**Background**

Builders of packaging, assembly and handling machines need a compact AC brushless servo motor for axes that must not drop or drift when power is lost. It bolts to a gearbox or screw, contains its own holding brake and absolute position encoder, and runs from a separate drive. A version without the brake will follow and should share as much as possible.

**Goals**

- 400 W: 1.27 N m at 3000 rpm continuously, 3.82 N m peak, 5000 rpm at most.
- A 200 V three-phase drive gives 3 A continuously and 9 A at peak.
- With power off, the brake holds at least 1.4 N m with no more than 1 degree of free play. It releases on 24 V ±10% and draws no more than 10 W.
- Position: 19 bits a turn. Turns are still counted when the machine is off.
- Volume: 20,000 a year.

**Constraints**

- Mounting face: pilot 50 h7, 3 high; four M5 bolts on a 70 mm circle, put in from the motor's side.
- Shaft end: 14 h6, 30 long, with a 5 x 5 x 22 key.
- Shaft load: 200 N radially at the middle of the shaft end, and 70 N axially either way.
- Body within 70 mm square and 165 mm behind the mounting face. Sockets no more than 48 mm above the shaft axis. Mass up to 2 kg.
- Power, brake and encoder have separate cables, all running forward along the top. Cable sets will be made to suit.
- IP67 except where the shaft comes out.
- Ambient up to 40 °C, on a black metal plate of 250 x 250 x 6 mm. The winding stays within the temperature rise that IEC 60034-1 allows its insulation class.
- The maker winds, machines, presses, assembles and tests motors. Its suppliers cover castings, forgings, extrusions, mouldings, powder metal, sheet work, magnets, electronics, plating and standard parts.

---

**What the shaft end asks for**

1.27 N m at 3000 rpm is 400 W. With a 31 mm stator bore and a 42 mm stack, the shear in the air gap is T/(2πr²L) = 20 kPa at rated torque and 60 kPa at peak. That suits strong magnets and a short gap.

The 200 N side load acts 21 mm ahead of the front bearing's centre. With the bearings 70 mm apart, the front one carries 200 x 91/70 = 260 N and the rear one 60 N. Bending peaks under the front bearing: 200 x 0.021 = 4.2 N m on 15 mm, or 13 MPa. The circlip groove beside it sees 3.1 N m on 14.3 mm, or 11 MPa before its notch effect. C45 bears about 250 MPa in rotating bending, ample even for a threefold notch effect. Peak torque loads the key with 3.82/0.007 = 546 N.

**What stands behind what**

From the front come flange, stator, rear bearing, brake and encoder. The alternative puts the brake between the bearings. Their spacing would grow to about 110 mm, but the front load would only fall from 260 to 238 N, and the brakeless version would need another bearing layout. With the bearing in a shield ahead of the brake, everything up to that shield but the shaft can be shared.

The front bearing, a 6202, locates the shaft. The rear one, a 6001, floats under a wave washer of 110 N, so 70 N of thrust unloads neither bearing. Its outside is 28 mm, so it passes through the 31 mm stator bore on the finished rotor. The next size, 32 mm outside, would not.

**Twelve separate teeth**

A closed stator ring would have to be wound through slot openings of about 2 mm, with room left for the nozzle between coils. That room doesn't exist: the window holds 64 turns and we need 62. So each tooth is its own stack of 84 stamped sheets of 0.5 mm electrical steel, wound in the open and then closed into a ring. Half bobbins of glass-filled PBT and polyester film insulate it to class B. The four sheets at each end are set back for the bobbins' cuffs.

Four coils in series make a phase, joined in star on a board behind the coils. We estimate 1.36 N m at 2.6 A, 3.86 N m at 7.8 A and 160 V at 5000 rpm.

**A rotor in two steps**

Eight poles against twelve teeth cog 24 times a turn, every 15 degrees. Two rows of magnets set 7.5 degrees apart oppose each other's cogging. Each row sits on a sintered core with ribs between the magnets. At 5000 rpm a 3.6 g magnet pulls outward with 0.0036 x 0.0134 x 524² = 13 N, only 0.07 MPa on glue that holds several, and glass tape backs it. Over the tape the rotor is 30.2 mm, which leaves a gap of 0.4 mm.

**The shell and its heat**

One long casting could replace flange and stator housing. But the wall is only 3 mm at the flats, and even 0.6 degrees of draft over 66.5 mm would take 0.7 mm of it. So the stator housing is a 6063 extrusion, while flange, shield and brake housing, with their bosses and pads, are die-cast in A380. The encoder cover is moulded in glass-filled PBT. Spigots in 56 mm bores keep the metal pieces in line.

The body is 62 mm square with recessed corners. Their 5.25 mm root radius leaves nearly 1 mm round an M5 socket head.

At rated torque the winding needs 2.4 A. Its 2.3 ohms a phase rise to about 3.2 when hot, so it loses 3 x 3.2 x 2.4² = 55 W, with about 9 W more in the iron. The housing is shrunk 0.08 mm tight on the stator. If both warm by 80 K, aluminium outgrows steel by 0.05 mm, so 0.03 mm of grip remains, which the tolerances of bore and stator, still to be set, mustn't use up.

**A brake with 0.2 mm to move**

Six springs of about 25.5 N press the armature on a lined disc: 153 N in all. With two faces at a mean radius of 20 mm and a friction of 0.35, that holds 2.1 N m. On the poorest lining we accept, 0.26, and with 0.1 mm worn away, it is 2 x 0.26 x 148 x 0.02 = 1.5 N m.

More spring would hold more, but the coil must still win at 21.6 V when hot. We estimate its pull there at 245 N across the new gap and 170 N across 0.3 mm. The gap therefore decides the processes: disc core, armature and sleeves are ground, linings are skimmed, and sleeves are graded by length.

The disc slides on a hexagonal hub with 0.06 mm of play.

**Half a million positions**

One step is 12 microradians. A code track 0.01 mm off centre, at a radius of 12.3 mm, misleads a single detector by 810 microradians, or 68 steps. Two detectors facing each other across the axis cancel this in their mean. They are reflective, so both sit under one board, which also closes the encoder's base. A cell in the cable keeps the turn count alive.

**Leads, sockets and seals**

Three moulded PBT sockets stand on top. The brake and encoder sockets are offset and turned 10 degrees. A cable that follows the brake socket's axis passes the power socket with its centre 16 mm from the motor's centre plane, outside that socket's edge at 14.1 mm. A cable thicker than 3.6 mm must swing wider. No cable moves inside. Four leads pass through a slot in the stator housing, with earth going to a bare seat on the shield. Two reach the brake through its housing, and nine go down the cover's neck to a plug on the encoder board.

O-rings close the spigots, gaskets lie under the cover and two sockets, and an O-ring lies under the third. Rigid feet or rims set the squeeze under cover and sockets at 20%. A lip seal keeps brake dust out of the encoder.

**Going together and coming apart**

The warm housing goes over the stator, then the shield goes on, so that its earth lead can be passed through the slot in plain view. The rotor enters from the front with both bearings and the flange already on it. The retainer's screws lie at a radius of 21.3 mm, so a driver reaches them past the rotor.

The brake slides on with 24 V applied, which frees its disc to find the hub. Four long screws clamp brake housing and shield to the stator housing. The encoder follows, turned to the magnets in slotted ears, and then cover and sockets. For service, four screws free the cover, and an M5 screw forces the code hub off its taper.

**Against the brief**

- Rated and peak torque, speed and current: to be tested; the estimates above meet them, but the 160 V is back-EMF, to which the drop under load must be added.
- Winding rise: to be tested. We expect about 80 K of the 85 K that class B allows at this size. This is the tightest margin, and the losses above leave out the brake coil's 6.5 W. The rise has to be recalculated with it; above 85 K, film and bobbins must go to class F. A bare plate sheds less heat and would call for derating, and there is no temperature sensor.
- Brake torque: to be tested. We expect 1.5 N m on the poorest lining with 0.1 mm worn away, which leaves little for weak springs: the six must be specified to give at least 135 N at that wear.
- Free play: to be tested. At nominal sizes it is 0.6 degrees at the hexagon and 0.24 at the armature, 0.84 in all, which leaves little for tolerances and wear. Another 0.016 mm at the hexagon uses it up, so its fit must be toleranced well within that.
- Brake supply: power met, 7.9 W at 26.4 V. Release to be tested; when hot, at 21.6 V, it should open up to a gap of 0.32 mm. That leaves little for wear, so this brake holds and doesn't stop loads routinely. How many emergency stops it stands is still to be worked out.
- Position: met, 19 bits. Turns are counted from the cell, whose life isn't shown until the standby current is known.
- Shaft loads: met, 13 MPa in the shaft. With thrust and preload the front bearing carries about 460 N; its 7.65 kN rating gives 25,000 hours at 3000 rpm.
- Shaft end: missed. Only 26.5 of the 30 mm ahead of the mounting face is 14 mm across, before the step to the bearing's seat. Step and bearing must move back, unless the buyer, still to be asked, agrees.
- Mounting face: met, pilot 50 mm and bolt circle 70 mm. At one top corner the cover's neck blocks the recess from behind, so that bolt needs an L-shaped key, used ahead of the neck.
- Size: met, 62.2 of 70 mm wide over the labels, 148 of 165 mm long and 42.5 of 48 mm above the axis.
- Mass: met by estimate. The budget was 1.65 kg; the pieces add up to about 1.79 kg, of 2 kg allowed.
- IP67: to be tested. The shaft leaves through a plain gap of 0.5 mm, with only the bearing's own seal behind it.
- Cables forward and a brakeless version: met by the layout.
- 20,000 a year: not shown. It means 240,000 coils, whose winding time has to be worked out.

design.py (build123d, millimetres) builds the pieces and their assembly, and ends with product, the parts list, where each made piece names the folder of its shop programs. Its other words: bodies: what moves as one, the first standing still; joins: how the copies of a body hold; joints: a tree, each at 0 in the pose drawn; after: joints that move first; flexible: thin and springy; stops: copies that meet at the end of a range; springs: their two ends; cables: drawn only; order: each copy with the way it comes from, and how far; show: about six seconds of the product at work; stands: false if it is held, hung or bolted down; mounted: what a wall, door or bench holds; yearly: how many are made in a year; spec: the ratings, loads, sizes and flows of such a product; drives: what moves each axis. Part 1 of 3:

FILE: design.py
"""400 W AC servo motor, 60 mm frame, with holding brake and 19-bit absolute encoder.

The motor's frame: Z runs from the mounting face to the rear (a "station"), Y is up.
A socket's frame: Z is up from its seat, X along its length.
"""

from math import cos, hypot, radians, sin, tan

from build123d import *


# Body
FRAME, LENGTH = 62, 148
HALF = FRAME / 2
ARM_W, ARM_R, RECESS_R, RECESS_LEAN = 38.8, 2, 5.25, 1
FLANGE_T, FRONT_L, HOUSING_L, SHIELD_T, BRAKE_HOUSING_L = 6, 9, 66.5, 4.5, 39.5
TIE_X, TIE_Y = 16.5, 28
TIES = [(sx * TIE_X, sy * TIE_Y) for sy in (1, -1) for sx in (1, -1)]
COVER_TIES = [(y, x) for x, y in TIES]
M2, M2_5, M3, M4, M5 = 2, 2.5, 3, 4, 5
M2_CLEAR, M2_5_CLEAR, M3_CLEAR = 2.3, 2.9, 3.4
M2_5_SINK_D, M3_SINK_D, M3_DEPTH = 5.6, 6.72, 8.5
LEAD_IN, CAST_R = 0.5, 0.8
SHELL_DRAFT, CAST_DRAFT, CORE_DRAFT, MOULD_DRAFT = 0.6, 1.5, 3, 1

# Spigot joints, each with an O-ring 53 x 1.5
BORE_D, SPIGOT_PLAY, SPIGOT_L, SPIGOT_ID = 56, 0.03, 4.5, 51
SPIGOT_D = BORE_D - SPIGOT_PLAY
O_RING_ID, O_RING_CORD = 53, 1.5
O_GROOVE_D, O_GROOVE_W, O_GROOVE_AT = 53.6, 2, 1.2
BORE_LEAD_L, BORE_LEAD_R = 1, 0.35

# Gaskets: the cover stands on four feet and each socket on its own rim, which set the squeeze
COVER_GASKET_T, SOCKET_GASKET_T, SQUEEZE = 1, 1.5, 0.2
COVER_GAP, SEAL_POCKET_DEPTH = COVER_GASKET_T * (1 - SQUEEZE), SOCKET_GASKET_T * (1 - SQUEEZE)
GASKET_FLAT, GASKET_DIAGONAL, FOOT_W = 27.5, 24.5, 5.6
SEAL_W, SEAL_INSET, SEAL_ROOM, BRAKE_SEAL_ID, BRAKE_SEAL_POCKET_D = 1.3, 0.1, 0.2, 7.5, 10.6
POWER_SEAL_ROOM = 0.5  # the skirt closes this pocket on the inside, so the gasket bulges outward

SHIELD_AT = FRONT_L + HOUSING_L
BRAKE_HOUSING_AT = SHIELD_AT + SHIELD_T
ENCODER_AT = BRAKE_HOUSING_AT + BRAKE_HOUSING_L
COVER_AT = ENCODER_AT + COVER_GAP
COVER_L = LENGTH - COVER_AT

# Front flange: the usual face of a 60 mm servo motor, pilot 50 h7 and a bolt circle of 70
CORNER_D, CORNER_R = 80, 1.5
PILOT_D, PILOT_L, PILOT_CHAMFER = 50, 3, 0.7
BOLT_CIRCLE, BOLT_HOLE_D = 70, 6
POCKET_W, POCKET_DEPTH = 7, 4.3
SHAFT_HOLE_D = 16
DIMPLE_D, DIMPLE_DEPTH, DIMPLE_AT = 1.6, 0.2, 3.5
FRONT_BOSS_D, FRONT_BOSS_CAST_END, FRONT_WEB_AT, RIB_T, RETAINER_ROOM_D = 41, 12, 2, 5, 51.2

# Bearings (bore, outside, width, inner ring's rim). A screwed retainer clamps the front one; the rear one floats
# in an O-ring, which stops its creep, under 110 N of preload, more than the rated thrust
FRONT_BEARING, FRONT_BEARING_AT = (15, 35, 11, 21.4), 0.5
REAR_BEARING, REAR_BEARING_AT = (12, 28, 8, 17.1), 72
BALL_SHARE = 0.29  # a ball's diameter, of the outside less the bore
FRONT_RELIEF_D, FRONT_RELIEF_AT = 30, -1
RETAINER_OD, RETAINER_ID, RETAINER_T, RETAINER_LOBE_D, RETAINER_NIP = 39, 30, 2, 7.6, 0.15
RETAINER_AT = FRONT_BEARING_AT + FRONT_BEARING[2]
FRONT_BOSS_END = RETAINER_AT - RETAINER_NIP  # the outer ring stands proud, so that the retainer bears on it
RETAINER_SCREW_R, RETAINER_ANGLES, RETAINER_THREAD_DEPTH = 21.3, (90, 210, 330), 6.8
RETAINER_SCREWS = [(RETAINER_SCREW_R * cos(radians(a)), RETAINER_SCREW_R * sin(radians(a))) for a in RETAINER_ANGLES]
CLIP_T, CLIP_GROOVE_W, CLIP_GROOVE_D = 1, 1.1, 14.3
CLIP_GROOVE_AT = FRONT_BEARING_AT - CLIP_GROOVE_W
CREEP_GROOVE_D, CREEP_RING_AT = 30.5, REAR_BEARING_AT + REAR_BEARING[2] / 2
WAVE_OD, WAVE_ID, WAVE_T, WAVE_ROOM, WAVE_PRESS, WAVES = 27, 21, 0.6, 1.5, 0.1, 3
WAVE_AT = REAR_BEARING_AT + REAR_BEARING[2]

# Stator housing
GROOVE_YS, GROOVE_W, GROOVE_DEPTH = (13.6, 16.4), 1.8, 0.5
LABEL_L, LABEL_W, LABEL_T, LABEL_R, APPROVAL_LABEL_AT, RATING_LABEL_AT = 35, 25, 0.1, 1.2, 43, 40.5
LEAD_SLOT_L, LEAD_SLOT_W, LEAD_SLOT_R, POWER_THREAD_DEPTH = 14, 7, 2.5, 3.1
STATOR_STOP_D, STATOR_STOP_L, STATOR_RAMP_L, STATOR_RELIEF = 54.6, 3, 2, 0.25

# Rear shield
REAR_BOSS_D, REAR_BOSS_L, REAR_HOLE_D, REAR_SEAT_PLAY = 34, 3.5, 14, 0.01
EARTH_R, EARTH_ANGLE, LUG_T, LUG_REACH, LOCK_WASHER_T = 21.2, 150, 0.8, 9, 0.4
EARTH_PAD_D, EARTH_PAD_H = 6, 0.6

# Brake housing
PAD_L, PAD_W, PAD_R, PAD_Y = 18, 16.5, 1.5, 33.8
FLOOR_T, FLOOR_HOLE_D, BRAKE_SEAT_L, BRAKE_HOUSING_SEAT_L = 5, 12, 13, 8.5
SHAFT_SEAL_ID, SHAFT_SEAL_OD, SHAFT_SEAL_W = 10, 14, 3  # keeps the brake's dust from the encoder
TIE_WASHER_D, TIE_WASHER_T = 5.6, 1
ENCODER_PILOT_D, ENCODER_PILOT_L = 30, 1
BRAKE_LEAD_HOLE_D, BRAKE_LEAD_HOLE_DEPTH, PAD_THREAD_DEPTH = 6.8, 11, 3.6
GROMMET_OD, GROMMET_ID, GROMMET_L = 7, 5, 7

# Encoder cover
COVER_WALL = 2.2
COVER_POCKET_W, COVER_POCKET_DEPTH = 8, 5
PLATFORM_L, PLATFORM_W, PLATFORM_R, PLATFORM_UNDER, PLATFORM_Y = 27, 19.5, 4, 28.5, 33.2
NECK_L, NECK_W, NECK_R = 17, 17, 6.5
ROOM_FLAT, ROOM_DIAGONAL, ROOM_R = HALF - COVER_WALL, 26.2, 4
NECK_BORE_L, NECK_BORE_W, NECK_BORE_R, NECK_BORE_DEPTH = 9.8, 10, 1.5, 17
CORING_D, CORING_X, CORING_Y, NECK_CORING_DEPTH, COVER_HOLE_D = 4.4, 15.7, 27.2, 4.5, 3.7
CORINGS = [(sx * CORING_X, sy * CORING_Y) for sy in (1, -1) for sx in (1, -1)]

# Power socket
POWER_X, POWER_AT = -1.5, 65
POWER_L, POWER_W, POWER_H, POWER_R = 26.5, 17, 4.5, 1
POWER_SCREW_X, POWER_LOBE_D, POWER_SINK_D, POWER_SINK_DEPTH = 11, 9.2, 5, 2
POWER_TOWER = (14.2, 7.2, 4.7, 0.9)  # length, width, height, corner radius
POWER_PLUG_HOLES = [(-POWER_SCREW_X, 6), (POWER_SCREW_X, -6)]
POWER_SLOT_L, POWER_SLOT_W, POWER_SLOT_Y = 14.5, 1.4, 4.9
TOWER_WALL, PLUG_HOLE_D, SEAL_SLOT_DEPTH = 0.85, 1.8, 1.5
SKIRT_L, SKIRT_PLAY = 2.5, 0.2
# Partitions above and cells below give 4 of creepage between the poles and 2.8 to the housing
PARTITION_T, PARTITION_H, CELL_L, CELL_ROOF = 0.8, 1.5, 4.8, 1.6
CONTACT_PITCH, CONTACT_FLOOR = 3, 3.2
POWER_CONTACT_XS = [CONTACT_PITCH * (k - 1.5) for k in range(4)]

# Brake socket, turned so that its cable passes the power socket
SOCKET_TURN = -10
BRAKE_SOCKET_X, BRAKE_SOCKET_AT = 8.8, 105.8
BRAKE_SOCKET_H, BRAKE_EAR_T, BRAKE_NOTCH_D = 3.4, 1.6, 5
BRAKE_SCREW_X, BRAKE_SCREW_Y = 6.6, 5.9
BRAKE_SCREWS = [(-BRAKE_SCREW_X, BRAKE_SCREW_Y), (BRAKE_SCREW_X, -BRAKE_SCREW_Y)]
BRAKE_TOWER = (9, 8, 5.9, 1.3)
BRAKE_MOAT_L, BRAKE_MOAT_W, BRAKE_MOAT_CUT, BRAKE_MOAT_DEPTH = 12.4, 11.4, 2.6, 0.6
BRAKE_PANEL_L, BRAKE_PANEL_W, BRAKE_PANEL_DEPTH, BRAKE_PANEL_AT = 6.4, 1.7, 0.2, (-7.5, -0.4)
BRAKE_CONTACT_XS = [-CONTACT_PITCH / 2, CONTACT_PITCH / 2]

# Encoder socket
ENCODER_SOCKET_X, ENCODER_SOCKET_AT = 15.6, 136.5
ENCODER_PLATE = (24.5, 17.5, 2.4, 3.5)  # length, width, height, corner radius
ENCODER_BLOCK = (20.5, 13.5, 4.8, 2.4)
ENCODER_SOCKET_H = ENCODER_PLATE[2] + ENCODER_BLOCK[2]
ENCODER_MOUTH_L, ENCODER_MOUTH_W, ENCODER_MOUTH_R = 10.6, 7.4, 1
ENCODER_WAIST_L, ENCODER_WAIST_DEPTH, ENCODER_WAIST_AT = 10.5, 1, 3.2
ENCODER_SCREW_X, ENCODER_SINK_D, ENCODER_SINK_DEPTH, ENCODER_SINK_GAP = 8.3, 4.3, 1.6, 2.8
PLUG_INSERT_X, PLUG_INSERT_Y, PLUG_INSERT_PROUD, INSERT_D, INSERT_L = 7.7, 4.4, 0.4, 3, 3
SIGNAL_PITCH = 2
SIGNAL_CONTACTS = [(SIGNAL_PITCH * (k - (n - 1) / 2), y) for n, y in ((5, 1), (4, -1)) for k in range(n)]

# Contacts: (pin, length above the shoulder, knurled root, barrel, bore). Each is crimped on its lead and pressed in from below
POWER_CONTACT = (1.2, 5.9, 1.4, 1.8, 1)
EARTH_CONTACT = (1.2, 6.9, 1.4, 1.8, 1)  # makes first and breaks last
SIGNAL_CONTACT = (0.8, 5.2, 1, 1.4, 0.7)
ROOT_L, ROOT_PRESS, BARREL_L, BARREL_DEPTH = 1.6, 0.05, 2.2, 1.8

# Shaft end 14 h6 x 30 with a key to DIN 6885 in a P9 seat
SHAFT_D, SHAFT_OUT, SHAFT_STEP_AT, SHAFT_CHAMFER = 14, 30, -3.5, 0.5
KEY_W, KEY_L, KEY_DEPTH, KEY_END_AT, KEY_ANGLE = 5, 22, 3, -5.8, 37
CENTRE_D, KEY_PRESS = 2, 0.02

# Stator: 12 teeth on a divided core, 62 turns of 0.5 wire on each
TEETH, STACK_AT, STACK_L, SHEET_T = 12, 20, 42, 0.5
SHEETS = round(STACK_L / SHEET_T)
TOOTH_PITCH = 360 / TEETH
TOOTH_ANGLES = [90 + TOOTH_PITCH * (k + 0.5) for k in range(TEETH)]
STATOR_SHRINK, STATOR_BORE_D = 0.08, 31
STATOR_D = BORE_D + STATOR_SHRINK
TOOTH_W, SHOE_X, SHOE_TIP_X, SLOT_OPENING, YOKE_X = 4.6, 16.6, 15.9, 2.4, 24.7
TONGUE_AT, TONGUE_R, SEAM_R = 26.8, 0.55, 0.7
# Each liner is folded shut over its coil, and laps the bobbin's cuffs at both ends: 2.5 of creepage to the core at least
FILM_T, SEPARATOR_T, LINER_GAP, LINER_SEAM, LINER_OVER, COIL_R = 0.2, 0.1, 0.08, 0.2, 2.4, 0.6
COIL_GAP = LINER_GAP + FILM_T
BOBBIN_BRIDGE, BOBBIN_HEAD, INNER_CHEEK_T, OUTER_CHEEK_T, CHEEK_W, BOBBIN_GAP = 1, 5, 0.8, 1, 12.4, 0.15
END_SHEETS, CUFF_T, CUFF_Y, CUFF_PLAY = 4, 0.8, 5, 0.05
CUFF_L = END_SHEETS * SHEET_T - CUFF_PLAY
COIL_WIRE, COIL_END_X, COIL_END_Y = 0.5, 19.4, 2.2  # 0.566 over its enamel; the window holds 64 turns
RING_OD, RING_ID, RING_T, RING_FLAT = 51, 31.6, 1.2, 24.5
RING_AT = STACK_AT + STACK_L + BOBBIN_HEAD
COIL_HOLE_D, PHASE_HOLE_D, PHASE_Y = 0.8, 1, 23.3
PHASE_XS = {"U": -5, "V": 0, "W": 5}

# Rotor: 8 poles in two rows, which the press's fixture steps by half a period of the cogging
POLES, ROW_STEP, ROW_L = 8, 7.5, STACK_L / 2
ROTOR_SEAT_D, ROTOR_PRESS, CORE_D, CORE_RIB_W, CORE_RIB_H = 16, 0.025, 23.9, 0.8, 0.6
MAGNET_T, MAGNET_EDGE_T, MAGNET_PLAY, WRAP_T = 3, 1.2, 0.05, 0.15
BALANCE_D, BALANCE_T, BALANCE_PLAY, BALANCE_HOLE_D, BALANCE_HOLE_R = 28, 2, 0.1, 2, 11

# Brake, spring applied
BRAKE_D, BRAKE_SEAT_D, BRAKE_BORE_D, BRAKE_BODY_L, BRAKE_ANGLE = 54, 54.1, 11, 20, 70
BRAKE_COIL_ID, BRAKE_COIL_OD, BRAKE_COIL_DEPTH, BRAKE_SLOT_W, LEAD_CHANNEL_W, LEAD_CHANNEL_DEPTH = 26, 42.5, 15.5, 4, 6, 2.5
POTTING_AT, POTTING_T, BRAKE_COIL_PLAY = 0.2, 0.6, 0.5
BRAKE_GAP, ARMATURE_D, ARMATURE_ID, ARMATURE_T = 0.2, 53.6, 11.5, 3
DISC_D, DISC_CORE_T, LINING_ID, LINING_T = 43.2, 1.5, 37, 1
FIXED_PLATE_D, FIXED_PLATE_ID, FIXED_PLATE_T = 55, 34, 2.5
SLEEVE_R, SLEEVE_D, SLEEVE_ID, SLEEVE_PLAY, SLEEVE_THREAD_DEPTH = 24.2, 4.5, 2.7, 0.1, 7.6
SLEEVE_L = DISC_CORE_T + 2 * LINING_T + ARMATURE_T + BRAKE_GAP
SLEEVES = [(SLEEVE_R * cos(radians(a)), SLEEVE_R * sin(radians(a))) for a in (60, 180, 300)]
SPRING_WIRE, SPRING_D, SPRING_COILS, SPRING_FREE, SPRING_FITTED, SPRING_POCKET_D = 0.7, 3.8, 10, 14.1, 11, 4
SPRINGS = [(SLEEVE_R * cos(radians(a)), SLEEVE_R * sin(radians(a))) for a in range(30, 360, 60)]
BRAKE_MOUNT_R, BRAKE_MOUNT_ANGLES = 10.3, (0, 130, 230)  # uneven, so that the brake fits only with its leads under the socket
BRAKE_MOUNTS = [(BRAKE_MOUNT_R * cos(radians(a + BRAKE_ANGLE)), BRAKE_MOUNT_R * sin(radians(a + BRAKE_ANGLE))) for a in BRAKE_MOUNT_ANGLES]
POLE_AT = ENCODER_AT - FLOOR_T - BRAKE_BODY_L
ARMATURE_AT = POLE_AT - BRAKE_GAP - ARMATURE_T
DISC_AT = POLE_AT - SLEEVE_L
HUB_AF, HUB_L, HUB_AT, HUB_SEAT_D, HUB_LEAD_IN, HEX_PLAY, HEX_R = 22, 6.6, 84.2, 10, 0.5, 0.06, 1.2
HUB_KEY_W, HUB_KEY_L, HUB_KEY_DEPTH, HUB_KEYWAY_TO, HUB_KEY_PLAY = 3, 6, 1.8, 6.4, 0.02

# Encoder. Two reflective detectors, each with its own LED, face each other across the axis; the mean of their angles is free of
# the disc's run-out and of its shift under side load. They read at a gap of 1.75 +-0.5 and up to 0.4 off the track; the parts hold
# the gap to 0.4 and the track to 0.2. Heights are from the rear face of the brake housing
BASE_D, BASE_WALL, BASE_H, BASE_FLOOR, BASE_HOLE_D, BASE_PLAY = 38, 1.8, 18, 2, 15, 0.1
EAR_R, EAR_W, EAR_T, EAR_END, EAR_SWING = 23.5, 11, 3, 27, 5
ENCODER_EARS = [(0, EAR_R), (0, -EAR_R)]
POST_R, POST_D, POST_HOLE_D, POST_HOLE_DEPTH, BOARD_SCREW_D = 18, 4.6, 1.9, 7, 2.2
POSTS = [(POST_R * cos(radians(a)), POST_R * sin(radians(a))) for a in (120, 240, 0)]
PEG_D, PEG_H, PEG_POST_D, PEG_HOLE_D = 1.5, 2, 2.8, 1.55
PEGS = [(POST_R * cos(radians(a)), POST_R * sin(radians(a))) for a in (145, 325)]
TAPER_D, TAPER_AT, TAPER_L, TAPER_SLOPE, TAIL_THREAD_DEPTH = 9, 1, 7.5, 1 / 20, 8  # taper 1:10, as drawn up by 1.5 N m on its screw
DETECTOR_W, DETECTOR_T, DETECTOR_GAP, DETECTOR_ANGLES = 5, 0.9, 1.75, (270, 90)
CODE_DISC_D, CODE_DISC_T, CODE_DISC_PLAY, TRACK_R = 30, 1.1, 0.1, 12.3
CODE_DISC_AT = BASE_H - DETECTOR_T - DETECTOR_GAP - CODE_DISC_T
CODE_HUB_D, CODE_SEAT_D, CODE_FLANGE_D, CODE_FLANGE_T, CODE_HUB_TOP = 13, 12, 18, 1.5, 15.6
CENTRE_SINK_D, CENTRE_SCREW_AT = 8, 13
BOARD_D, BOARD_T, BOARD_SCREW_HOLE_D = 42, 1.6, 2.4  # the board is the lid of the base, and covers the centre screw
HEADER_R, HEADER_L, HEADER_W, HEADER_H, HEADER_PITCH = 13, 14.5, 4.1, 4.25, 1.25  # JST GH, 9 ways
PLUG_L, PLUG_W, PLUG_H, PLUG_IN = 12.5, 5.7, 2.8, 3.2

# Shaft inside the motor
SHOULDER_D, SEAL_LAND_D, JOURNAL_PRESS, SHAFT_LEAD_IN, PUNCH_FLAT = 18.5, 9.95, 0.01, 0.3, 0.15
SHAFT_END = ENCODER_AT + TAPER_AT + TAPER_L


def polar(radius, angle):
    return radius * cos(radians(angle)), radius * sin(radians(angle))


def slope(length, angle):
    return length * tan(radians(angle))


def socket_plane(x, height, station, turn=0):
    """The seat of a socket on the top side."""
    along, back = polar(1, turn)
    return Plane((x, height, station), x_dir=(-along, 0, back), z_dir=(0, 1, 0))


def half_section(*points):
    """A closed profile of (radius, z) points, to be revolved about Z."""
    with BuildSketch(Plane.XZ) as section:
        Polygon(*points, align=None)
    return section.sketch


def body_outline():
    """The square with four recessed corners, which leave room for the mounting bolts."""
    arm = ARM_W / 2
    root = arm + slope(HALF - arm, RECESS_LEAN)
    corner = [Vector(HALF, arm), Vector(root, root), Vector(arm, HALF)]
    with BuildSketch() as outline:
        Polygon(*[p.rotate(Axis.Z, 90 * k) for k in range(4) for p in corner], align=None)
        fillet(outline.vertices().group_by(SortBy.DISTANCE)[0], RECESS_R)
        fillet([v for v in outline.vertices() if hypot(v.X, v.Y) > hypot(HALF, arm) - 0.01], ARM_R)
    return outline.sketch


def notches(points, width, corner=False):
    """Pockets round screw heads, open to the nearest flat; with corner, to the recess too."""
    with BuildSketch() as pockets:
        for x, y in points:
            out = Vector(x, 0) if abs(x) > abs(y) else Vector(0, y)
            side = Vector(x, y) - out
            with Locations((x, y)):
                Circle(width / 2)
            for way in (out, side) if corner else (out,):
                with Locations(Plane((x, y, 0), x_dir=way, z_dir=(0, 0, 1))):
                    Rectangle(POCKET_W, width, align=(Align.MIN, Align.CENTER))
            if corner:
                with Locations(Vector(x, y) + (out.normalized() + side.normalized()) * POCKET_W / 2):
                    Rectangle(POCKET_W, POCKET_W)
    return pockets.sketch


def octagon(flat, diagonal, radius):
    with BuildSketch() as outline:
        Rectangle(2 * flat, 2 * flat)
        Rectangle(2 * diagonal, 2 * diagonal, rotation=45, mode=Mode.INTERSECT)
        fillet(outline.vertices(), radius)
    return outline.sketch


def spigot_points(face, way):
    """The outside of a spigot with its O-ring groove, from the joint face to the tip."""
    r, groove = SPIGOT_D / 2, O_GROOVE_D / 2
    steps = [(r, 0), (r, O_GROOVE_AT), (groove, O_GROOVE_AT), (groove, O_GROOVE_AT + O_GROOVE_W),
             (r, O_GROOVE_AT + O_GROOVE_W), (r, SPIGOT_L - LEAD_IN), (r - LEAD_IN, SPIGOT_L)]
    return [(radius, face + way * z) for radius, z in steps]


# Housings

def flange_body():
    """The flange without its bore and holes."""
    pilot, boss, ring = PILOT_D / 2, FRONT_BOSS_D / 2, SPIGOT_ID / 2
    tip = FRONT_L + SPIGOT_L
    with BuildPart() as flange:
        with BuildSketch(Plane.XY.offset(FLANGE_T)) as plate:
            Rectangle(FRAME, FRAME)
            Circle(CORNER_D / 2, mode=Mode.INTERSECT)
            fillet(plate.vertices(), CORNER_R)
        extrude(amount=-FLANGE_T, taper=CAST_DRAFT)
        extrude(Plane.XY.offset(FLANGE_T) * body_outline(), FRONT_L - FLANGE_T, taper=CAST_DRAFT)
        revolve(half_section((0, 0), (pilot, 0), (pilot, PILOT_CHAMFER - PILOT_L), (pilot - PILOT_CHAMFER, -PILOT_L), (0, -PILOT_L)), Axis.Z)
        revolve(half_section((0, FRONT_L), *spigot_points(FRONT_L, 1), (0, tip)), Axis.Z)
        # cored ring between spigot and bearing boss, with a rib under each of the retainer's screws
        lean = slope(tip - FRONT_WEB_AT, CORE_DRAFT)
        with BuildSketch(Plane.XZ) as core:
            Polygon((0, tip), (0, FRONT_BOSS_CAST_END), (boss, FRONT_BOSS_CAST_END), (boss + lean, FRONT_WEB_AT), (ring - lean, FRONT_WEB_AT), (ring, tip), align=None)
            fillet(core.vertices().group_by(Axis.Y)[0], CAST_R)
        revolve(axis=Axis.Z, mode=Mode.SUBTRACT)
        with BuildSketch(Plane.XY.offset(FRONT_BOSS_CAST_END)):
            with PolarLocations((ring + boss) / 2 - CAST_R / 2, len(RETAINER_ANGLES), start_angle=RETAINER_ANGLES[0]):
                Rectangle(ring - boss + CAST_R, RIB_T)
        extrude(amount=FRONT_WEB_AT - FRONT_BOSS_CAST_END, taper=-CORE_DRAFT)
        extrude(notches(TIES, POCKET_W), POCKET_DEPTH, dir=(0, 0, 1), taper=CORE_DRAFT, mode=Mode.SUBTRACT)
    return flange.part


def make_front_flange():
    with BuildPart() as flange:
        add(flange_body())
        revolve(half_section((0, -PILOT_L), *reversed(front_bore_points()), (0, FRONT_L + SPIGOT_L)), Axis.Z, mode=Mode.SUBTRACT)
        with Locations(*[(x, y, FRONT_BOSS_END) for x, y in RETAINER_SCREWS]):
            Hole(M2_5 / 2, RETAINER_THREAD_DEPTH)
        with Locations(*TIES):
            Hole(M3_CLEAR / 2)
        with PolarLocations(BOLT_CIRCLE / 2, 4, start_angle=45):
            Hole(BOLT_HOLE_D / 2)
        with Locations(socket_plane(0, HALF - DIMPLE_DEPTH, DIMPLE_AT)):  # marks the top
            Cylinder(DIMPLE_D / 2, 1, align=(Align.CENTER, Align.CENTER, Align.MIN), mode=Mode.SUBTRACT)
            Cone(0, DIMPLE_D / 2, slope(DIMPLE_D / 2, 31), align=(Align.CENTER, Align.CENTER, Align.MAX), mode=Mode.SUBTRACT)
    return flange.part


def front_bore_points():
    """Room for the retainer, bearing seat, relief for the inner ring and shaft hole, from the rear."""
    seat, room = FRONT_BEARING[1] / 2, RETAINER_ROOM_D / 2
    return [(room, FRONT_L + SPIGOT_L), (room, FRONT_BOSS_END), (seat + LEAD_IN, FRONT_BOSS_END), (seat, FRONT_BOSS_END - LEAD_IN), (seat, FRONT_BEARING_AT),
            (FRONT_RELIEF_D / 2, FRONT_BEARING_AT), (FRONT_RELIEF_D / 2, FRONT_RELIEF_AT),
            (SHAFT_HOLE_D / 2, FRONT_RELIEF_AT), (SHAFT_HOLE_D / 2, -PILOT_L)]


def make_bearing_retainer():
    """z = 0 lies on the front bearing's outer ring"""
    with BuildPart() as retainer:
        with BuildSketch() as plate:
            Circle(RETAINER_OD / 2)
            with Locations(*RETAINER_SCREWS):
                Circle(RETAINER_LOBE_D / 2)
            fillet(plate.vertices().group_by(SortBy.DISTANCE)[0].filter_by(lambda v: abs(v.Y) > 0.01), RETAINER_T)
            Circle(RETAINER_ID / 2, mode=Mode.SUBTRACT)
        extrude(amount=RETAINER_T)
        with Locations(*[(x, y, RETAINER_T) for x, y in RETAINER_SCREWS]):
            CounterSinkHole(M2_5_CLEAR / 2, M2_5_SINK_D / 2, None, 90)
    return retainer.part


def housing_section(bore):
    """The extruded section, with two grooves above and two below each label."""
    radius = (GROOVE_W ** 2 / 4 + GROOVE_DEPTH ** 2) / (2 * GROOVE_DEPTH)
    with BuildSketch() as section:
        add(body_outline())
        Circle(bore / 2, mode=Mode.SUBTRACT)
        with Locations(*[(sx * (HALF + radius - GROOVE_DEPTH), sy * y) for y in GROOVE_YS for sx in (1, -1) for sy in (1, -1)]):
            Circle(radius, mode=Mode.SUBTRACT)
    return section.sketch


POWER_SEAT = socket_plane(POWER_X, HALF, POWER_AT)
PAD_SEAT = socket_plane(BRAKE_SOCKET_X, PAD_Y, BRAKE_SOCKET_AT, SOCKET_TURN)
PLATFORM_SEAT = socket_plane(ENCODER_SOCKET_X, PLATFORM_Y, ENCODER_SOCKET_AT, SOCKET_TURN)


def from_station(plane, station):
    """A plane of the motor's frame, in the frame of the piece that begins at that station."""
    return Plane(plane.origin - Vector(0, 0, station), plane.x_dir, plane.z_dir)


def housing_bore_points():
    """From the rear: the stator's seat, a relief, the shoulder that stops the stator, and the seat of the flange's spigot"""
    bore, stop, at = BORE_D / 2, STATOR_STOP_D / 2, STACK_AT - FRONT_L
    return [(bore + BORE_LEAD_R, HOUSING_L), (bore, HOUSING_L - BORE_LEAD_L), (bore, at + 5 * STATOR_RELIEF), (bore + STATOR_RELIEF, at + 2 * STATOR_RELIEF),
            (bore + STATOR_RELIEF, at), (stop, at), (stop, at - STATOR_STOP_L), (bore, at - STATOR_STOP_L - STATOR_RAMP_L), (bore, BORE_LEAD_L), (bore + BORE_LEAD_R, 0)]


def make_stator_housing():
    seat = from_station(POWER_SEAT, FRONT_L)
    with BuildPart() as housing:
        extrude(housing_section(STATOR_STOP_D - 1), HOUSING_L, dir=(0, 0, 1))
        revolve(half_section((0, HOUSING_L), *housing_bore_points(), (0, 0)), Axis.Z, mode=Mode.SUBTRACT)
        with Locations(*[(x, y, end) for x, y in TIES for end in (0, HOUSING_L)]):
            Cylinder(M3 / 2, 2 * M3_DEPTH, mode=Mode.SUBTRACT)
        # way for the leads, and two blind M2 threads for the socket
        with BuildSketch(seat):
            RectangleRounded(LEAD_SLOT_L, LEAD_SLOT_W, LEAD_SLOT_R)
        extrude(amount=-HALF / 3, mode=Mode.SUBTRACT)
        with Locations(seat), GridLocations(2 * POWER_SCREW_X, 0, 2, 1):
            Hole(M2 / 2, POWER_THREAD_DEPTH)
    return housing.part


def rear_bore_points():
    """The shield's bearing seat and shaft hole, from the front."""
    seat, floor = (REAR_BEARING[1] + REAR_SEAT_PLAY) / 2, WAVE_AT + WAVE_ROOM - SHIELD_AT
    return [(seat + LEAD_IN, -SPIGOT_L), (seat, LEAD_IN - SPIGOT_L), (seat, floor), (REAR_HOLE_D / 2, floor), (REAR_HOLE_D / 2, SHIELD_T + REAR_BOSS_L)]


CREEP_GROOVE = [CREEP_RING_AT - SHIELD_AT + side * O_GROOVE_W / 2 for side in (-1, 1)]


def shield_body(stock=0):
    with BuildPart() as shield:
        extrude(body_outline(), SHIELD_T, dir=(0, 0, 1), taper=CAST_DRAFT)
        for face, way, boss in ((0, -1, SPIGOT_L), (SHIELD_T, 1, REAR_BOSS_L)):
            tip, lean = face + way * SPIGOT_L, slope(SPIGOT_L, CORE_DRAFT)
            revolve(half_section(*spigot_points(face, way), (SPIGOT_ID / 2, tip), (SPIGOT_ID / 2 - lean, face)), Axis.Z)
            revolve(half_section((0, face), (REAR_BOSS_D / 2 + lean, face), (REAR_BOSS_D / 2, face + way * boss), (0, face + way * boss)), Axis.Z)
        roots = shield.edges().filter_by(GeomType.CIRCLE).filter_by_position(Axis.Z, 0, SHIELD_T)
        fillet([e for e in roots if REAR_BOSS_D / 2 < e.radius < SPIGOT_ID / 2], CAST_R)
        with BuildSketch():  # the earth lug's seat, faced bare after painting
            with Locations(polar(EARTH_R, EARTH_ANGLE)):
                Circle(EARTH_PAD_D / 2)
        extrude(amount=-EARTH_PAD_H - stock, taper=CORE_DRAFT)
    return shield.part


def make_rear_shield():
    with BuildPart() as shield:
        add(shield_body())
        revolve(half_section((0, -SPIGOT_L), *rear_bore_points(), (0, SHIELD_T + REAR_BOSS_L)), Axis.Z, mode=Mode.SUBTRACT)
        with Locations((0, 0, CREEP_RING_AT - SHIELD_AT)):
            Cylinder(CREEP_GROOVE_D / 2, O_GROOVE_W, mode=Mode.SUBTRACT)
        with Locations(*TIES):
            Hole(M3_CLEAR / 2)
        with Locations(polar(EARTH_R, EARTH_ANGLE)):
            Hole(M3 / 2)  # earth screw
    return shield.part


def brake_room_points():
    """Spigot seat, cast wall, the pilot for the magnet body and the seat of the shaft seal, from the open end."""
    bore, floor, pilot = BORE_D / 2, BRAKE_HOUSING_L - FLOOR_T, BRAKE_SEAT_D / 2
    wall, step, seal = bore - 0.5, floor - BRAKE_SEAT_L, SHAFT_SEAL_OD / 2
    return [(bore + BORE_LEAD_R, 0), (bore, BORE_LEAD_L), (bore, BRAKE_HOUSING_SEAT_L), (wall, BRAKE_HOUSING_SEAT_L),
            (wall - slope(step - BRAKE_HOUSING_SEAT_L, CAST_DRAFT), step), (pilot, step + LEAD_IN), (pilot, floor),
            (seal + SHAFT_LEAD_IN, floor), (seal, floor + SHAFT_LEAD_IN), (seal, floor + SHAFT_SEAL_W), (FLOOR_HOLE_D / 2, floor + SHAFT_SEAL_W)]


def brake_housing_body():
    with BuildPart() as housing:
        extrude(body_outline(), BRAKE_HOUSING_L, dir=(0, 0, 1), taper=SHELL_DRAFT)
        with BuildSketch(from_station(PAD_SEAT, BRAKE_HOUSING_AT)):
            RectangleRounded(PAD_L, PAD_W, PAD_R)
        extrude(amount=HALF - ARM_R - 1 - PAD_Y, taper=-CAST_DRAFT)
    return housing.part


def make_brake_housing():
    rear, recess = BRAKE_HOUSING_L, BRAKE_HOUSING_L - ENCODER_PILOT_L
    with BuildPart() as housing:
        add(brake_housing_body())
        revolve(half_section((0, 0), *brake_room_points(), (FLOOR_HOLE_D / 2, recess), (ENCODER_PILOT_D / 2, recess), (ENCODER_PILOT_D / 2, rear), (0, rear)), Axis.Z, mode=Mode.SUBTRACT)
        with Locations(*TIES):
            Hole(M3_CLEAR / 2)
        # threads for cover and encoder, countersinks for the brake
        with Locations(*[(x, y, rear) for x, y in COVER_TIES + ENCODER_EARS]):
            Hole(M3 / 2, M3_DEPTH)
        with Locations(*[(x, y, recess) for x, y in BRAKE_MOUNTS]):
            CounterSinkHole(M3_CLEAR / 2, M3_SINK_D / 2, FLOOR_T, 90)
        with Locations(from_station(PAD_SEAT, BRAKE_HOUSING_AT)):
            Hole(BRAKE_LEAD_HOLE_D / 2, BRAKE_LEAD_HOLE_DEPTH)
            with Locations(*BRAKE_SCREWS):
                Hole(M2 / 2, PAD_THREAD_DEPTH)
    return housing.part


def cover_joint_outline():
    """The rear face of the brake housing."""
    return offset(body_outline(), -slope(BRAKE_HOUSING_L, SHELL_DRAFT), mode=Mode.PRIVATE)


def cover_envelope():
    """The cover's outside: shell, feet, neck and the platform for the socket."""
    top = from_station(PLATFORM_SEAT, COVER_AT)
    with BuildPart() as platform:
        with BuildSketch(top):
            RectangleRounded(PLATFORM_L, PLATFORM_W, PLATFORM_R)
        extrude(amount=PLATFORM_UNDER - PLATFORM_Y - 1, taper=-MOULD_DRAFT)
        split(bisect_by=Plane((ARM_W / 2, PLATFORM_UNDER, 0), z_dir=(*polar(1, 90 + MOULD_DRAFT), 0)))
    with BuildPart() as cover:
        extrude(body_outline(), COVER_L, dir=(0, 0, 1), taper=SHELL_DRAFT)
        with BuildSketch(socket_plane(ENCODER_SOCKET_X, PLATFORM_UNDER + 1, top.origin.Z)):
            RectangleRounded(NECK_L, NECK_W, NECK_R)
        extrude(amount=ARM_W / 2 - PLATFORM_UNDER - 2)
        add(platform.part)
        with BuildSketch():
            add(notches(COVER_TIES, FOOT_W, corner=True))
            add(cover_joint_outline(), mode=Mode.INTERSECT)
        extrude(amount=COVER_GAP, dir=(0, 0, -1))
    return cover.part


def cover_room():
    """All that is hollowed from the cover's open end."""
    with BuildPart() as room:
        extrude(octagon(ROOM_FLAT, ROOM_DIAGONAL, ROOM_R), COVER_L - COVER_WALL, dir=(0, 0, 1), taper=SHELL_DRAFT)
        extrude(notches(TIES, POCKET_W, corner=True), POCKET_DEPTH, dir=(0, 0, 1), taper=MOULD_DRAFT)
        # coring behind the pockets, shorter at the neck
        for places, depth in ((CORINGS[:1], NECK_CORING_DEPTH), (CORINGS[1:], COVER_L - COVER_WALL - POCKET_DEPTH)):
            with BuildSketch(Plane.XY.offset(POCKET_DEPTH)):
                with Locations(*places):
                    Circle(CORING_D / 2)
            extrude(amount=depth, taper=MOULD_DRAFT)
        with BuildSketch(Plane.XY.offset(-COVER_GAP)):
            with Locations(*COVER_TIES):
                Circle(COVER_HOLE_D / 2)
        extrude(amount=COVER_GAP + COVER_L - COVER_POCKET_DEPTH, taper=SHELL_DRAFT)
    return room.part


def neck_bore():
    """The way for the encoder's leads, and the holes for two inserts"""
    top = from_station(PLATFORM_SEAT, COVER_AT)
    with BuildPart() as bore:
        with BuildSketch(top):
            RectangleRounded(NECK_BORE_L, NECK_BORE_W, NECK_BORE_R)
        extrude(amount=-NECK_BORE_DEPTH, taper=MOULD_DRAFT)
        with BuildSketch(top):
            with GridLocations(2 * ENCODER_SCREW_X, 0, 2, 1):
                Circle(INSERT_D / 2)
        extrude(amount=-INSERT_L - 1)
    return bore.part


def make_encoder_cover():
    with BuildPart() as cover:
        add(cover_envelope())
        add(cover_room(), mode=Mode.SUBTRACT)
        add(neck_bore(), mode=Mode.SUBTRACT)
        extrude(Plane.XY.offset(COVER_L) * notches(COVER_TIES, COVER_POCKET_W, corner=True), COVER_POCKET_DEPTH, dir=(0, 0, -1), taper=MOULD_DRAFT, mode=Mode.SUBTRACT)
        with BuildSketch(Plane.XY.offset(COVER_L)):  # coring behind the neck
            with Locations(CORINGS[0]):
                Circle(CORING_D / 2)
        extrude(amount=-NECK_CORING_DEPTH, taper=MOULD_DRAFT, mode=Mode.SUBTRACT)
    return cover.part


def make_label():
    with BuildPart() as label:
        with BuildSketch():
            RectangleRounded(LABEL_L, LABEL_W, LABEL_R)
        extrude(amount=LABEL_T)
    return label.part


# Sockets

LEAD_SLOT, NECK_BORE = (LEAD_SLOT_L, LEAD_SLOT_W, LEAD_SLOT_R), (NECK_BORE_L, NECK_BORE_W, NECK_BORE_R)


def around(opening, margin):
    """The outline that lies so far outside an opening of (length, width, corner radius)."""
    length, width, radius = opening
    with BuildSketch() as outline:
        RectangleRounded(length + 2 * margin, width + 2 * margin, radius + margin)
    return outline.sketch


def seal_pocket(opening, room=SEAL_ROOM):
    return around(opening, SEAL_INSET + SEAL_W + room)


def power_outline():
    with BuildSketch() as outline:
        RectangleRounded(POWER_L, POWER_W, POWER_R)
        with GridLocations(2 * POWER_SCREW_X, 0, 2, 1):
            Circle(POWER_LOBE_D / 2)
    return outline.sketch


def tower(size, foot, key_x):
    """The shroud round the contacts, with a rib inside that keys the plug."""
    length, width, height, radius = size
    with BuildPart() as shroud:
        with BuildSketch(Plane.XY.offset(foot)):
            RectangleRounded(length, width, radius)
        extrude(amount=height, taper=SHELL_DRAFT)
        chamfer(shroud.edges().group_by(Axis.Z)[-1], 0.25)
    with BuildPart() as mouth:
        with BuildSketch(Plane.XY.offset(foot + height)):
            RectangleRounded(length - 2 * TOWER_WALL, width - 2 * TOWER_WALL, radius / 2)
            with Locations((key_x, width / 2 - TOWER_WALL)):
                Rectangle(1, 1.4, mode=Mode.SUBTRACT)
        extrude(amount=CONTACT_FLOOR - foot - height, taper=SHELL_DRAFT)
    return shroud.part, mouth.part


def make_power_socket():
    shroud, mouth = tower(POWER_TOWER, POWER_H, CONTACT_PITCH)
    with BuildPart() as socket:
        extrude(power_outline(), POWER_H, dir=(0, 0, 1), taper=MOULD_DRAFT)
        add(shroud)
        add(mouth, mode=Mode.SUBTRACT)
        with BuildSketch(Plane.XY.offset(CONTACT_FLOOR)):
            with GridLocations(CONTACT_PITCH, 0, len(POWER_CONTACT_XS) - 1, 1):
                Rectangle(PARTITION_T, POWER_TOWER[1] - TOWER_WALL)
        extrude(amount=PARTITION_H)
        with BuildSketch(Plane.XY.offset(POWER_H)):
            with GridLocations(0, 2 * POWER_SLOT_Y, 1, 2):
                SlotOverall(POWER_SLOT_L, POWER_SLOT_W)
        extrude(amount=-SEAL_SLOT_DEPTH, mode=Mode.SUBTRACT)
        with Locations((0, 0, POWER_H)):
            with GridLocations(2 * POWER_SCREW_X, 0, 2, 1):
                CounterBoreHole(M2_CLEAR / 2, POWER_SINK_D / 2, POWER_SINK_DEPTH)
            with Locations(*POWER_PLUG_HOLES):
                Hole(PLUG_HOLE_D / 2, POWER_H - 1.3)
        # pocket for the gasket, and a skirt that locates the socket and has a cell for each crimp
        extrude(seal_pocket(LEAD_SLOT, POWER_SEAL_ROOM), SEAL_POCKET_DEPTH, mode=Mode.SUBTRACT)
        with BuildSketch(Plane.XY.offset(SEAL_POCKET_DEPTH)):
            add(around(LEAD_SLOT, -SKIRT_PLAY / 2))
        extrude(amount=-SEAL_POCKET_DEPTH - SKIRT_L, taper=MOULD_DRAFT)
        with BuildSketch(Plane.XY.offset(-SKIRT_L)):
            with GridLocations(CONTACT_PITCH, 0, len(POWER_CONTACT_XS), 1):
                SlotOverall(CELL_L, CONTACT_PITCH - PARTITION_T, rotation=90)
        extrude(amount=SKIRT_L + CELL_ROOF, taper=SHELL_DRAFT, mode=Mode.SUBTRACT)
        with GridLocations(CONTACT_PITCH, 0, len(POWER_CONTACT_XS), 1):
            Hole((POWER_CONTACT[2] - ROOT_PRESS) / 2)
    return socket.part


def make_brake_socket():
    shroud, mouth = tower(BRAKE_TOWER, BRAKE_SOCKET_H - BRAKE_MOAT_DEPTH, CONTACT_PITCH / 2)
    with BuildPart() as socket:
        with BuildSketch():
            RectangleRounded(PAD_L, PAD_W, PAD_R)
        extrude(amount=BRAKE_SOCKET_H, taper=MOULD_DRAFT)
        with BuildSketch(Plane.XY.offset(BRAKE_SOCKET_H)) as moat:
            Rectangle(BRAKE_MOAT_L, BRAKE_MOAT_W)
            chamfer(moat.vertices(), BRAKE_MOAT_CUT)
        extrude(amount=-BRAKE_MOAT_DEPTH, mode=Mode.SUBTRACT)
        add(shroud)
        add(mouth, mode=Mode.SUBTRACT)
        extrude(Plane.XY.offset(BRAKE_EAR_T) * notches(BRAKE_SCREWS, BRAKE_NOTCH_D, corner=True), BRAKE_SOCKET_H, dir=(0, 0, 1), mode=Mode.SUBTRACT)
        with Locations(*BRAKE_SCREWS):
            Hole(M2_CLEAR / 2)
        with Locations(*[(x, -y, BRAKE_SOCKET_H) for x, y in BRAKE_SCREWS]):
            Hole(PLUG_HOLE_D / 2, BRAKE_SOCKET_H - 0.8)
        Cylinder(BRAKE_SEAL_POCKET_D / 2, 2 * SEAL_POCKET_DEPTH, mode=Mode.SUBTRACT)  # for the O-ring
        with Locations(*[(x, 0) for x in BRAKE_CONTACT_XS]):
            Cylinder((POWER_CONTACT[2] - ROOT_PRESS) / 2, 2 * CONTACT_FLOOR, mode=Mode.SUBTRACT)
        with Locations((*BRAKE_PANEL_AT, BRAKE_SOCKET_H)):
            Box(BRAKE_PANEL_W, BRAKE_PANEL_L, 2 * BRAKE_PANEL_DEPTH, mode=Mode.SUBTRACT)
    return socket.part


def make_encoder_socket():
    top = Plane.XY.offset(ENCODER_SOCKET_H)
    with BuildPart() as socket:
        for foot, (length, width, height, radius) in ((0, ENCODER_PLATE), (ENCODER_PLATE[2], ENCODER_BLOCK)):
            with BuildSketch(Plane.XY.offset(foot)):
                RectangleRounded(length, width, radius)
            extrude(amount=height, taper=MOULD_DRAFT)
        with BuildSketch(top):
            with GridLocations(0, ENCODER_BLOCK[1], 1, 2):
                RectangleRounded(ENCODER_WAIST_L, 2 * ENCODER_WAIST_DEPTH, 0.4)
        extrude(amount=ENCODER_WAIST_AT - ENCODER_SOCKET_H, taper=MOULD_DRAFT, mode=Mode.SUBTRACT)
        with BuildSketch(top):
            RectangleRounded(ENCODER_MOUTH_L, ENCODER_MOUTH_W, ENCODER_MOUTH_R)
            with GridLocations(2 * CONTACT_PITCH, 0, 2, 1), Locations((0, ENCODER_MOUTH_W / 2)):
                Rectangle(1, 1.2, mode=Mode.SUBTRACT)
        extrude(amount=CONTACT_FLOOR - ENCODER_SOCKET_H, taper=MOULD_DRAFT, mode=Mode.SUBTRACT)
        with BuildSketch(top):
            with GridLocations(2 * ENCODER_SCREW_X, 0, 2, 1):
                Circle(ENCODER_SINK_D / 2)
            with GridLocations(ENCODER_BLOCK[0], 0, 2, 1):
                Rectangle(ENCODER_SINK_D, ENCODER_SINK_GAP)
        extrude(amount=-ENCODER_SINK_DEPTH, mode=Mode.SUBTRACT)
        with Locations(top):
            with GridLocations(2 * ENCODER_SCREW_X, 0, 2, 1):
                Hole(M2_CLEAR / 2)
            with GridLocations(2 * PLUG_INSERT_X, 2 * PLUG_INSERT_Y, 2, 2):
                Hole(INSERT_D / 2, INSERT_L + 1)
        extrude(seal_pocket(NECK_BORE), SEAL_POCKET_DEPTH, mode=Mode.SUBTRACT)  # for the gasket
        with Locations(*SIGNAL_CONTACTS):
            Hole((SIGNAL_CONTACT[2] - ROOT_PRESS) / 2)
    return socket.part


def contact_profile(size):
    """z = 0 is the barrel's shoulder."""
    d, top, root, barrel, bore = size
    r, floor = d / 2, BARREL_DEPTH - BARREL_L
    return [(0, floor), (bore / 2, floor), (bore / 2, -BARREL_L), (barrel / 2, -BARREL_L), (barrel / 2, 0), (root / 2, 0),
            (root / 2, ROOT_L - SHAFT_LEAD_IN), (r, ROOT_L), (r, top - r), (0.6 * r, top), (0, top)]


def contact(size):
    with BuildPart() as pin:
        revolve(half_section(*contact_profile(size)), Axis.Z)
    return pin.part


def make_power_contact():
    return contact(POWER_CONTACT)


def make_earth_contact():
    return contact(EARTH_CONTACT)


def make_signal_contact():
    return contact(SIGNAL_CONTACT)


# Gaskets, drawn at their free thickness

def socket_gasket(opening):
    """Lies close round the opening, inside the socket's screws."""
    with BuildPart() as gasket:
        with BuildSketch():
            add(around(opening, SEAL_INSET + SEAL_W))
            add(around(opening, SEAL_INSET), mode=Mode.SUBTRACT)
        extrude(amount=SOCKET_GASKET_T)
    return gasket.part


def make_power_gasket():
    return socket_gasket(LEAD_SLOT)


def make_encoder_gasket():
    return socket_gasket(NECK_BORE)


def make_cover_gasket():
    with BuildPart() as gasket:
        with BuildSketch():
            add(cover_joint_outline())
            add(octagon(GASKET_FLAT, GASKET_DIAGONAL, ROOM_R), mode=Mode.SUBTRACT)
            add(notches(TIES, POCKET_W, corner=True), mode=Mode.SUBTRACT)
            add(notches(COVER_TIES, FOOT_W + 2 * SEAL_ROOM, corner=True), mode=Mode.SUBTRACT)
        extrude(amount=COVER_GASKET_T)
    return gasket.part


# Stator. A tooth's frame: X outward along the tooth, Z along the shaft.

def tooth_sector(gap):
    """One tooth's share of the ring, less a gap on each side."""
    tip = gap / sin(radians(TOOTH_PITCH / 2))
    with BuildSketch() as sector:
        Polygon((tip, 0), (FRAME, -slope(FRAME - tip, TOOTH_PITCH / 2)), (FRAME, slope(FRAME - tip, TOOTH_PITCH / 2)), align=None)
    return sector.sketch

SHOE_TIP_Y = slope(SHOE_TIP_X, TOOTH_PITCH / 2) - SLOT_OPENING / 2


def tooth_sheet(slot):
    """One tooth between two slots of that outline. The strip comes with its insulating coat."""
    half = TOOTH_PITCH / 2
    with BuildPart() as lamination:
        with BuildSketch():
            Circle(STATOR_D / 2)
            Circle(STATOR_BORE_D / 2, mode=Mode.SUBTRACT)
            add(tooth_sector(0), mode=Mode.INTERSECT)
            Polygon(*slot, align=None, mode=Mode.SUBTRACT)
            Polygon(*[(x, -y) for x, y in reversed(slot)], align=None, mode=Mode.SUBTRACT)
            with Locations(polar(TONGUE_AT, half)):
                Circle(TONGUE_R)
            with Locations(polar(TONGUE_AT, -half)):
                Circle(TONGUE_R, mode=Mode.SUBTRACT)
            with Locations((STATOR_D / 2, 0)):
                Circle(SEAM_R, mode=Mode.SUBTRACT)  # the stack's laser seam lies in this notch
        extrude(amount=SHEET_T)
    return lamination.part


def make_stator_lamination():
    return tooth_sheet([(0, SHOE_TIP_Y), (SHOE_TIP_X, SHOE_TIP_Y), (SHOE_X, TOOTH_W / 2), (YOKE_X, TOOTH_W / 2), (YOKE_X, HALF), (0, HALF)])


def make_end_lamination():
    """Set back along the slot, to make room for the bobbin's cuffs."""
    flank, yoke, end = TOOTH_W / 2 - CUFF_T - CUFF_PLAY, YOKE_X + CUFF_T + CUFF_PLAY, CUFF_Y + CUFF_PLAY
    return tooth_sheet([(0, flank), (yoke, flank), (yoke, end), (YOKE_X, end), (YOKE_X, HALF), (0, HALF)])


def slot_window(inset):
    """One side of a tooth's slot, so far inside the liner's outer face."""
    with BuildSketch() as window:
        with Locations(((SHOE_X + YOKE_X) / 2, (TOOTH_W + HALF) / 2)):
            Rectangle(YOKE_X - SHOE_X - 2 * inset, HALF - 2 * inset)
        add(tooth_sector(LINER_GAP + inset), mode=Mode.INTERSECT)
    return window.sketch


def make_slot_liner():
    """Lines one side of a tooth; its two flaps are folded over the finished coil. z = 0 is the middle of the stack."""
    middle = (SHOE_X + YOKE_X) / 2
    with BuildPart() as liner:
        with BuildSketch():
            add(slot_window(0))
            add(slot_window(FILM_T), mode=Mode.SUBTRACT)
            with Locations((middle, TOOTH_W / 2 + 2 * FILM_T)):
                Rectangle(LINER_SEAM, HALF, align=(Align.CENTER, Align.MIN), mode=Mode.SUBTRACT)
        extrude(amount=STACK_L / 2 + LINER_OVER, both=True)
        # a notch at each end, where the wire turns over the bobbin
        with Locations(*[(middle, 0, side * (STACK_L / 2 + BOBBIN_BRIDGE - COIL_R + LINER_OVER / 2)) for side in (1, -1)]):
            Box(YOKE_X - SHOE_X - 2 * FILM_T, TOOTH_W + 2 * FILM_T, LINER_OVER, mode=Mode.SUBTRACT)
    return liner.part


def make_phase_separator():
    """Stands between two neighbouring coils; X runs along the shaft."""
    with BuildPart() as separator:
        with BuildSketch():
            RectangleRounded(STACK_L + 2 * BOBBIN_HEAD - 1, YOKE_X - SHOE_X, 1)
        extrude(amount=SEPARATOR_T)
    return separator.part


def make_half_bobbin():
    """Caps one end of a tooth; its two cuffs reach into the slots, under the liners. z = 0 is the stack's end face."""
    inner_cheek = SHOE_X - INNER_CHEEK_T / 2
    with BuildPart() as bobbin:
        with Locations(((SHOE_X + YOKE_X) / 2, 0)):
            Box(YOKE_X - SHOE_X + INNER_CHEEK_T / 2, TOOTH_W, BOBBIN_BRIDGE, align=(Align.CENTER, Align.CENTER, Align.MIN))
        fillet(bobbin.edges().filter_by(Axis.X).group_by(Axis.Z)[-1], BOBBIN_BRIDGE - FILM_T)
        with BuildSketch():
            for x, thickness in ((inner_cheek, INNER_CHEEK_T), (YOKE_X + OUTER_CHEEK_T / 2, OUTER_CHEEK_T)):
                with Locations((x, 0)):
                    Rectangle(thickness, CHEEK_W)
        extrude(amount=BOBBIN_HEAD, taper=SHELL_DRAFT)
        with BuildSketch():
            for start, end, width in ((SHOE_X - INNER_CHEEK_T, SHOE_X, HALF), (SHOE_X, YOKE_X, TOOTH_W), (YOKE_X, YOKE_X + CUFF_T, 2 * CUFF_Y)):
                with Locations(((start + end) / 2, 0)):
                    Rectangle(end - start, width)
            Rectangle(2 * FRAME, TOOTH_W - 2 * CUFF_T, mode=Mode.SUBTRACT)
        extrude(amount=-CUFF_L)
        extrude(tooth_sector(BOBBIN_GAP), STACK_L, both=True, mode=Mode.INTERSECT)
    return bobbin.part


def make_coil():
    """The winding of one tooth with its two ends; z = 0 is the middle of the stack."""
    inner, outer = SHOE_X + FILM_T, YOKE_X - FILM_T
    width, length, radius = TOOTH_W + 2 * FILM_T, STACK_L + 2 * BOBBIN_BRIDGE, COIL_R
    build = slope(inner, TOOTH_PITCH / 2) - COIL_GAP / cos(radians(TOOTH_PITCH / 2)) - width / 2
    with BuildPart() as coil:
        with BuildSketch(Plane.YZ.offset(inner)):
            RectangleRounded(width + 2 * build, length + 2 * build, radius + build)
        extrude(amount=outer - inner, taper=-TOOTH_PITCH / 2)
        with BuildSketch(Plane.YZ):
            RectangleRounded(width, length, radius)
        extrude(amount=HALF, mode=Mode.SUBTRACT)
        with BuildSketch(Plane.XY.offset(length / 2 + build / 2)):
            with Locations((COIL_END_X, COIL_END_Y), (COIL_END_X, -COIL_END_Y)):
                Circle(COIL_WIRE / 2)
        extrude(amount=BOBBIN_HEAD + RING_T + 0.6 - BOBBIN_BRIDGE - build / 2)
    return coil.part


def coil_ends(angle):
    """Start and finish of the coil on the tooth at that angle."""
    return [tuple(Vector(COIL_END_X, y).rotate(Axis.Z, angle))[:2] for y in (-COIL_END_Y, COIL_END_Y)]


def make_connection_ring():
    with BuildPart() as ring:
        with BuildSketch():
            Circle(RING_OD / 2)
            Circle(RING_ID / 2, mode=Mode.SUBTRACT)
            with Locations((0, RING_FLAT)):
                Rectangle(RING_OD, RING_OD, align=(Align.CENTER, Align.MIN), mode=Mode.SUBTRACT)
        extrude(amount=RING_T)
        with Locations(*[end for angle in TOOTH_ANGLES for end in coil_ends(angle)]):
            Hole(COIL_HOLE_D / 2)
        with Locations(*[(x, PHASE_Y) for x in PHASE_XS.values()]):
            Hole(PHASE_HOLE_D / 2)
    return ring.part


# Rotor

def shaft_steps():
    """Each round of the shaft from the tip: (diameter, station where it ends)."""
    return [(SHAFT_D, SHAFT_STEP_AT), (FRONT_BEARING[0] + JOURNAL_PRESS, RETAINER_AT), (SHOULDER_D, STACK_AT - BALANCE_T),
            (ROTOR_SEAT_D, STACK_AT + STACK_L + BALANCE_T + 1), (FRONT_BEARING[0], REAR_BEARING_AT),
            (REAR_BEARING[0] + JOURNAL_PRESS, HUB_AT), (HUB_SEAT_D + JOURNAL_PRESS, HUB_AT + HUB_L + 1), (SEAL_LAND_D, ENCODER_AT + TAPER_AT - 1)]


def shaft_profile():
    """The outline as (radius, station); each step that a part slides over has a lead-in."""
    steps = shaft_steps()
    points = [(SHAFT_D / 2 - SHAFT_CHAMFER, -SHAFT_OUT), (SHAFT_D / 2, SHAFT_CHAMFER - SHAFT_OUT)]
    for (d, end), (after, _) in zip(steps, steps[1:] + [(TAPER_D + 2 * TAPER_SLOPE, SHAFT_END)]):
        if after > d:
            points += [(d / 2, end), (after / 2 - SHAFT_LEAD_IN, end), (after / 2, end + SHAFT_LEAD_IN)]
        elif d - after > 3 * SHAFT_LEAD_IN:
            points += [(d / 2, end - SHAFT_LEAD_IN), (d / 2 - SHAFT_LEAD_IN, end), (after / 2, end)]
        else:
            points += [(d / 2, end - 2 * SHAFT_LEAD_IN), (after / 2, end)]
    tip = TAPER_D / 2 - TAPER_SLOPE * (TAPER_L - SHAFT_LEAD_IN)
    return points + [(tip, SHAFT_END - SHAFT_LEAD_IN), (tip - SHAFT_LEAD_IN, SHAFT_END)]


def key_plane(height, station):
    """X runs along the shaft, Z is the motor's Y."""
    return Plane((0, height, station), x_dir=(0, 0, 1), z_dir=(0, 1, 0))


def make_shaft():
    with BuildPart() as shaft:
        revolve(half_section((0, -SHAFT_OUT), *shaft_profile(), (0, SHAFT_END)), Axis.Z)
        with Locations((0, 0, CLIP_GROOVE_AT)):  # to DIN 471
            add(ring(SHOULDER_D, CLIP_GROOVE_D, CLIP_GROOVE_W), mode=Mode.SUBTRACT)
        with BuildSketch(key_plane(SHAFT_D / 2 - KEY_DEPTH, KEY_END_AT - SHAFT_OUT / 2)):
            SlotOverall(SHAFT_OUT, KEY_W - KEY_PRESS)
        extrude(amount=KEY_W, mode=Mode.SUBTRACT)
        with BuildSketch(key_plane(HUB_SEAT_D / 2 - HUB_KEY_DEPTH, HUB_AT + HUB_L / 2)):
            SlotOverall(HUB_KEY_L, HUB_KEY_W - KEY_PRESS)
        extrude(amount=HUB_KEY_W, mode=Mode.SUBTRACT)
        with Locations((0, 0, -SHAFT_OUT)):
            Cone(CENTRE_D / 2, 0, CENTRE_D / 2 / slope(1, 30), align=(Align.CENTER, Align.CENTER, Align.MIN), mode=Mode.SUBTRACT)
        with Locations((0, 0, SHAFT_END)):
            Hole(M4 / 2, TAIL_THREAD_DEPTH)  # encoder's centre screw
    return shaft.part


def make_key():
    """DIN 6885 form AB: round at the inner end, which is the origin, and square at the other."""
    with BuildPart() as key:
        with BuildSketch():
            with Locations((-KEY_L, 0)):
                SlotOverall(2 * KEY_L, KEY_W)
                Rectangle(2 * KEY_L, 2 * KEY_W, align=(Align.MAX, Align.CENTER), mode=Mode.SUBTRACT)
        extrude(amount=KEY_W)
        chamfer(key.edges().group_by(Axis.Z)[-1], 0.25)
    return key.part


def make_hub_key():
    with BuildPart() as key:
        with BuildSketch():
            SlotOverall(HUB_KEY_L, HUB_KEY_W)
        extrude(amount=HUB_KEY_W)
    return key.part
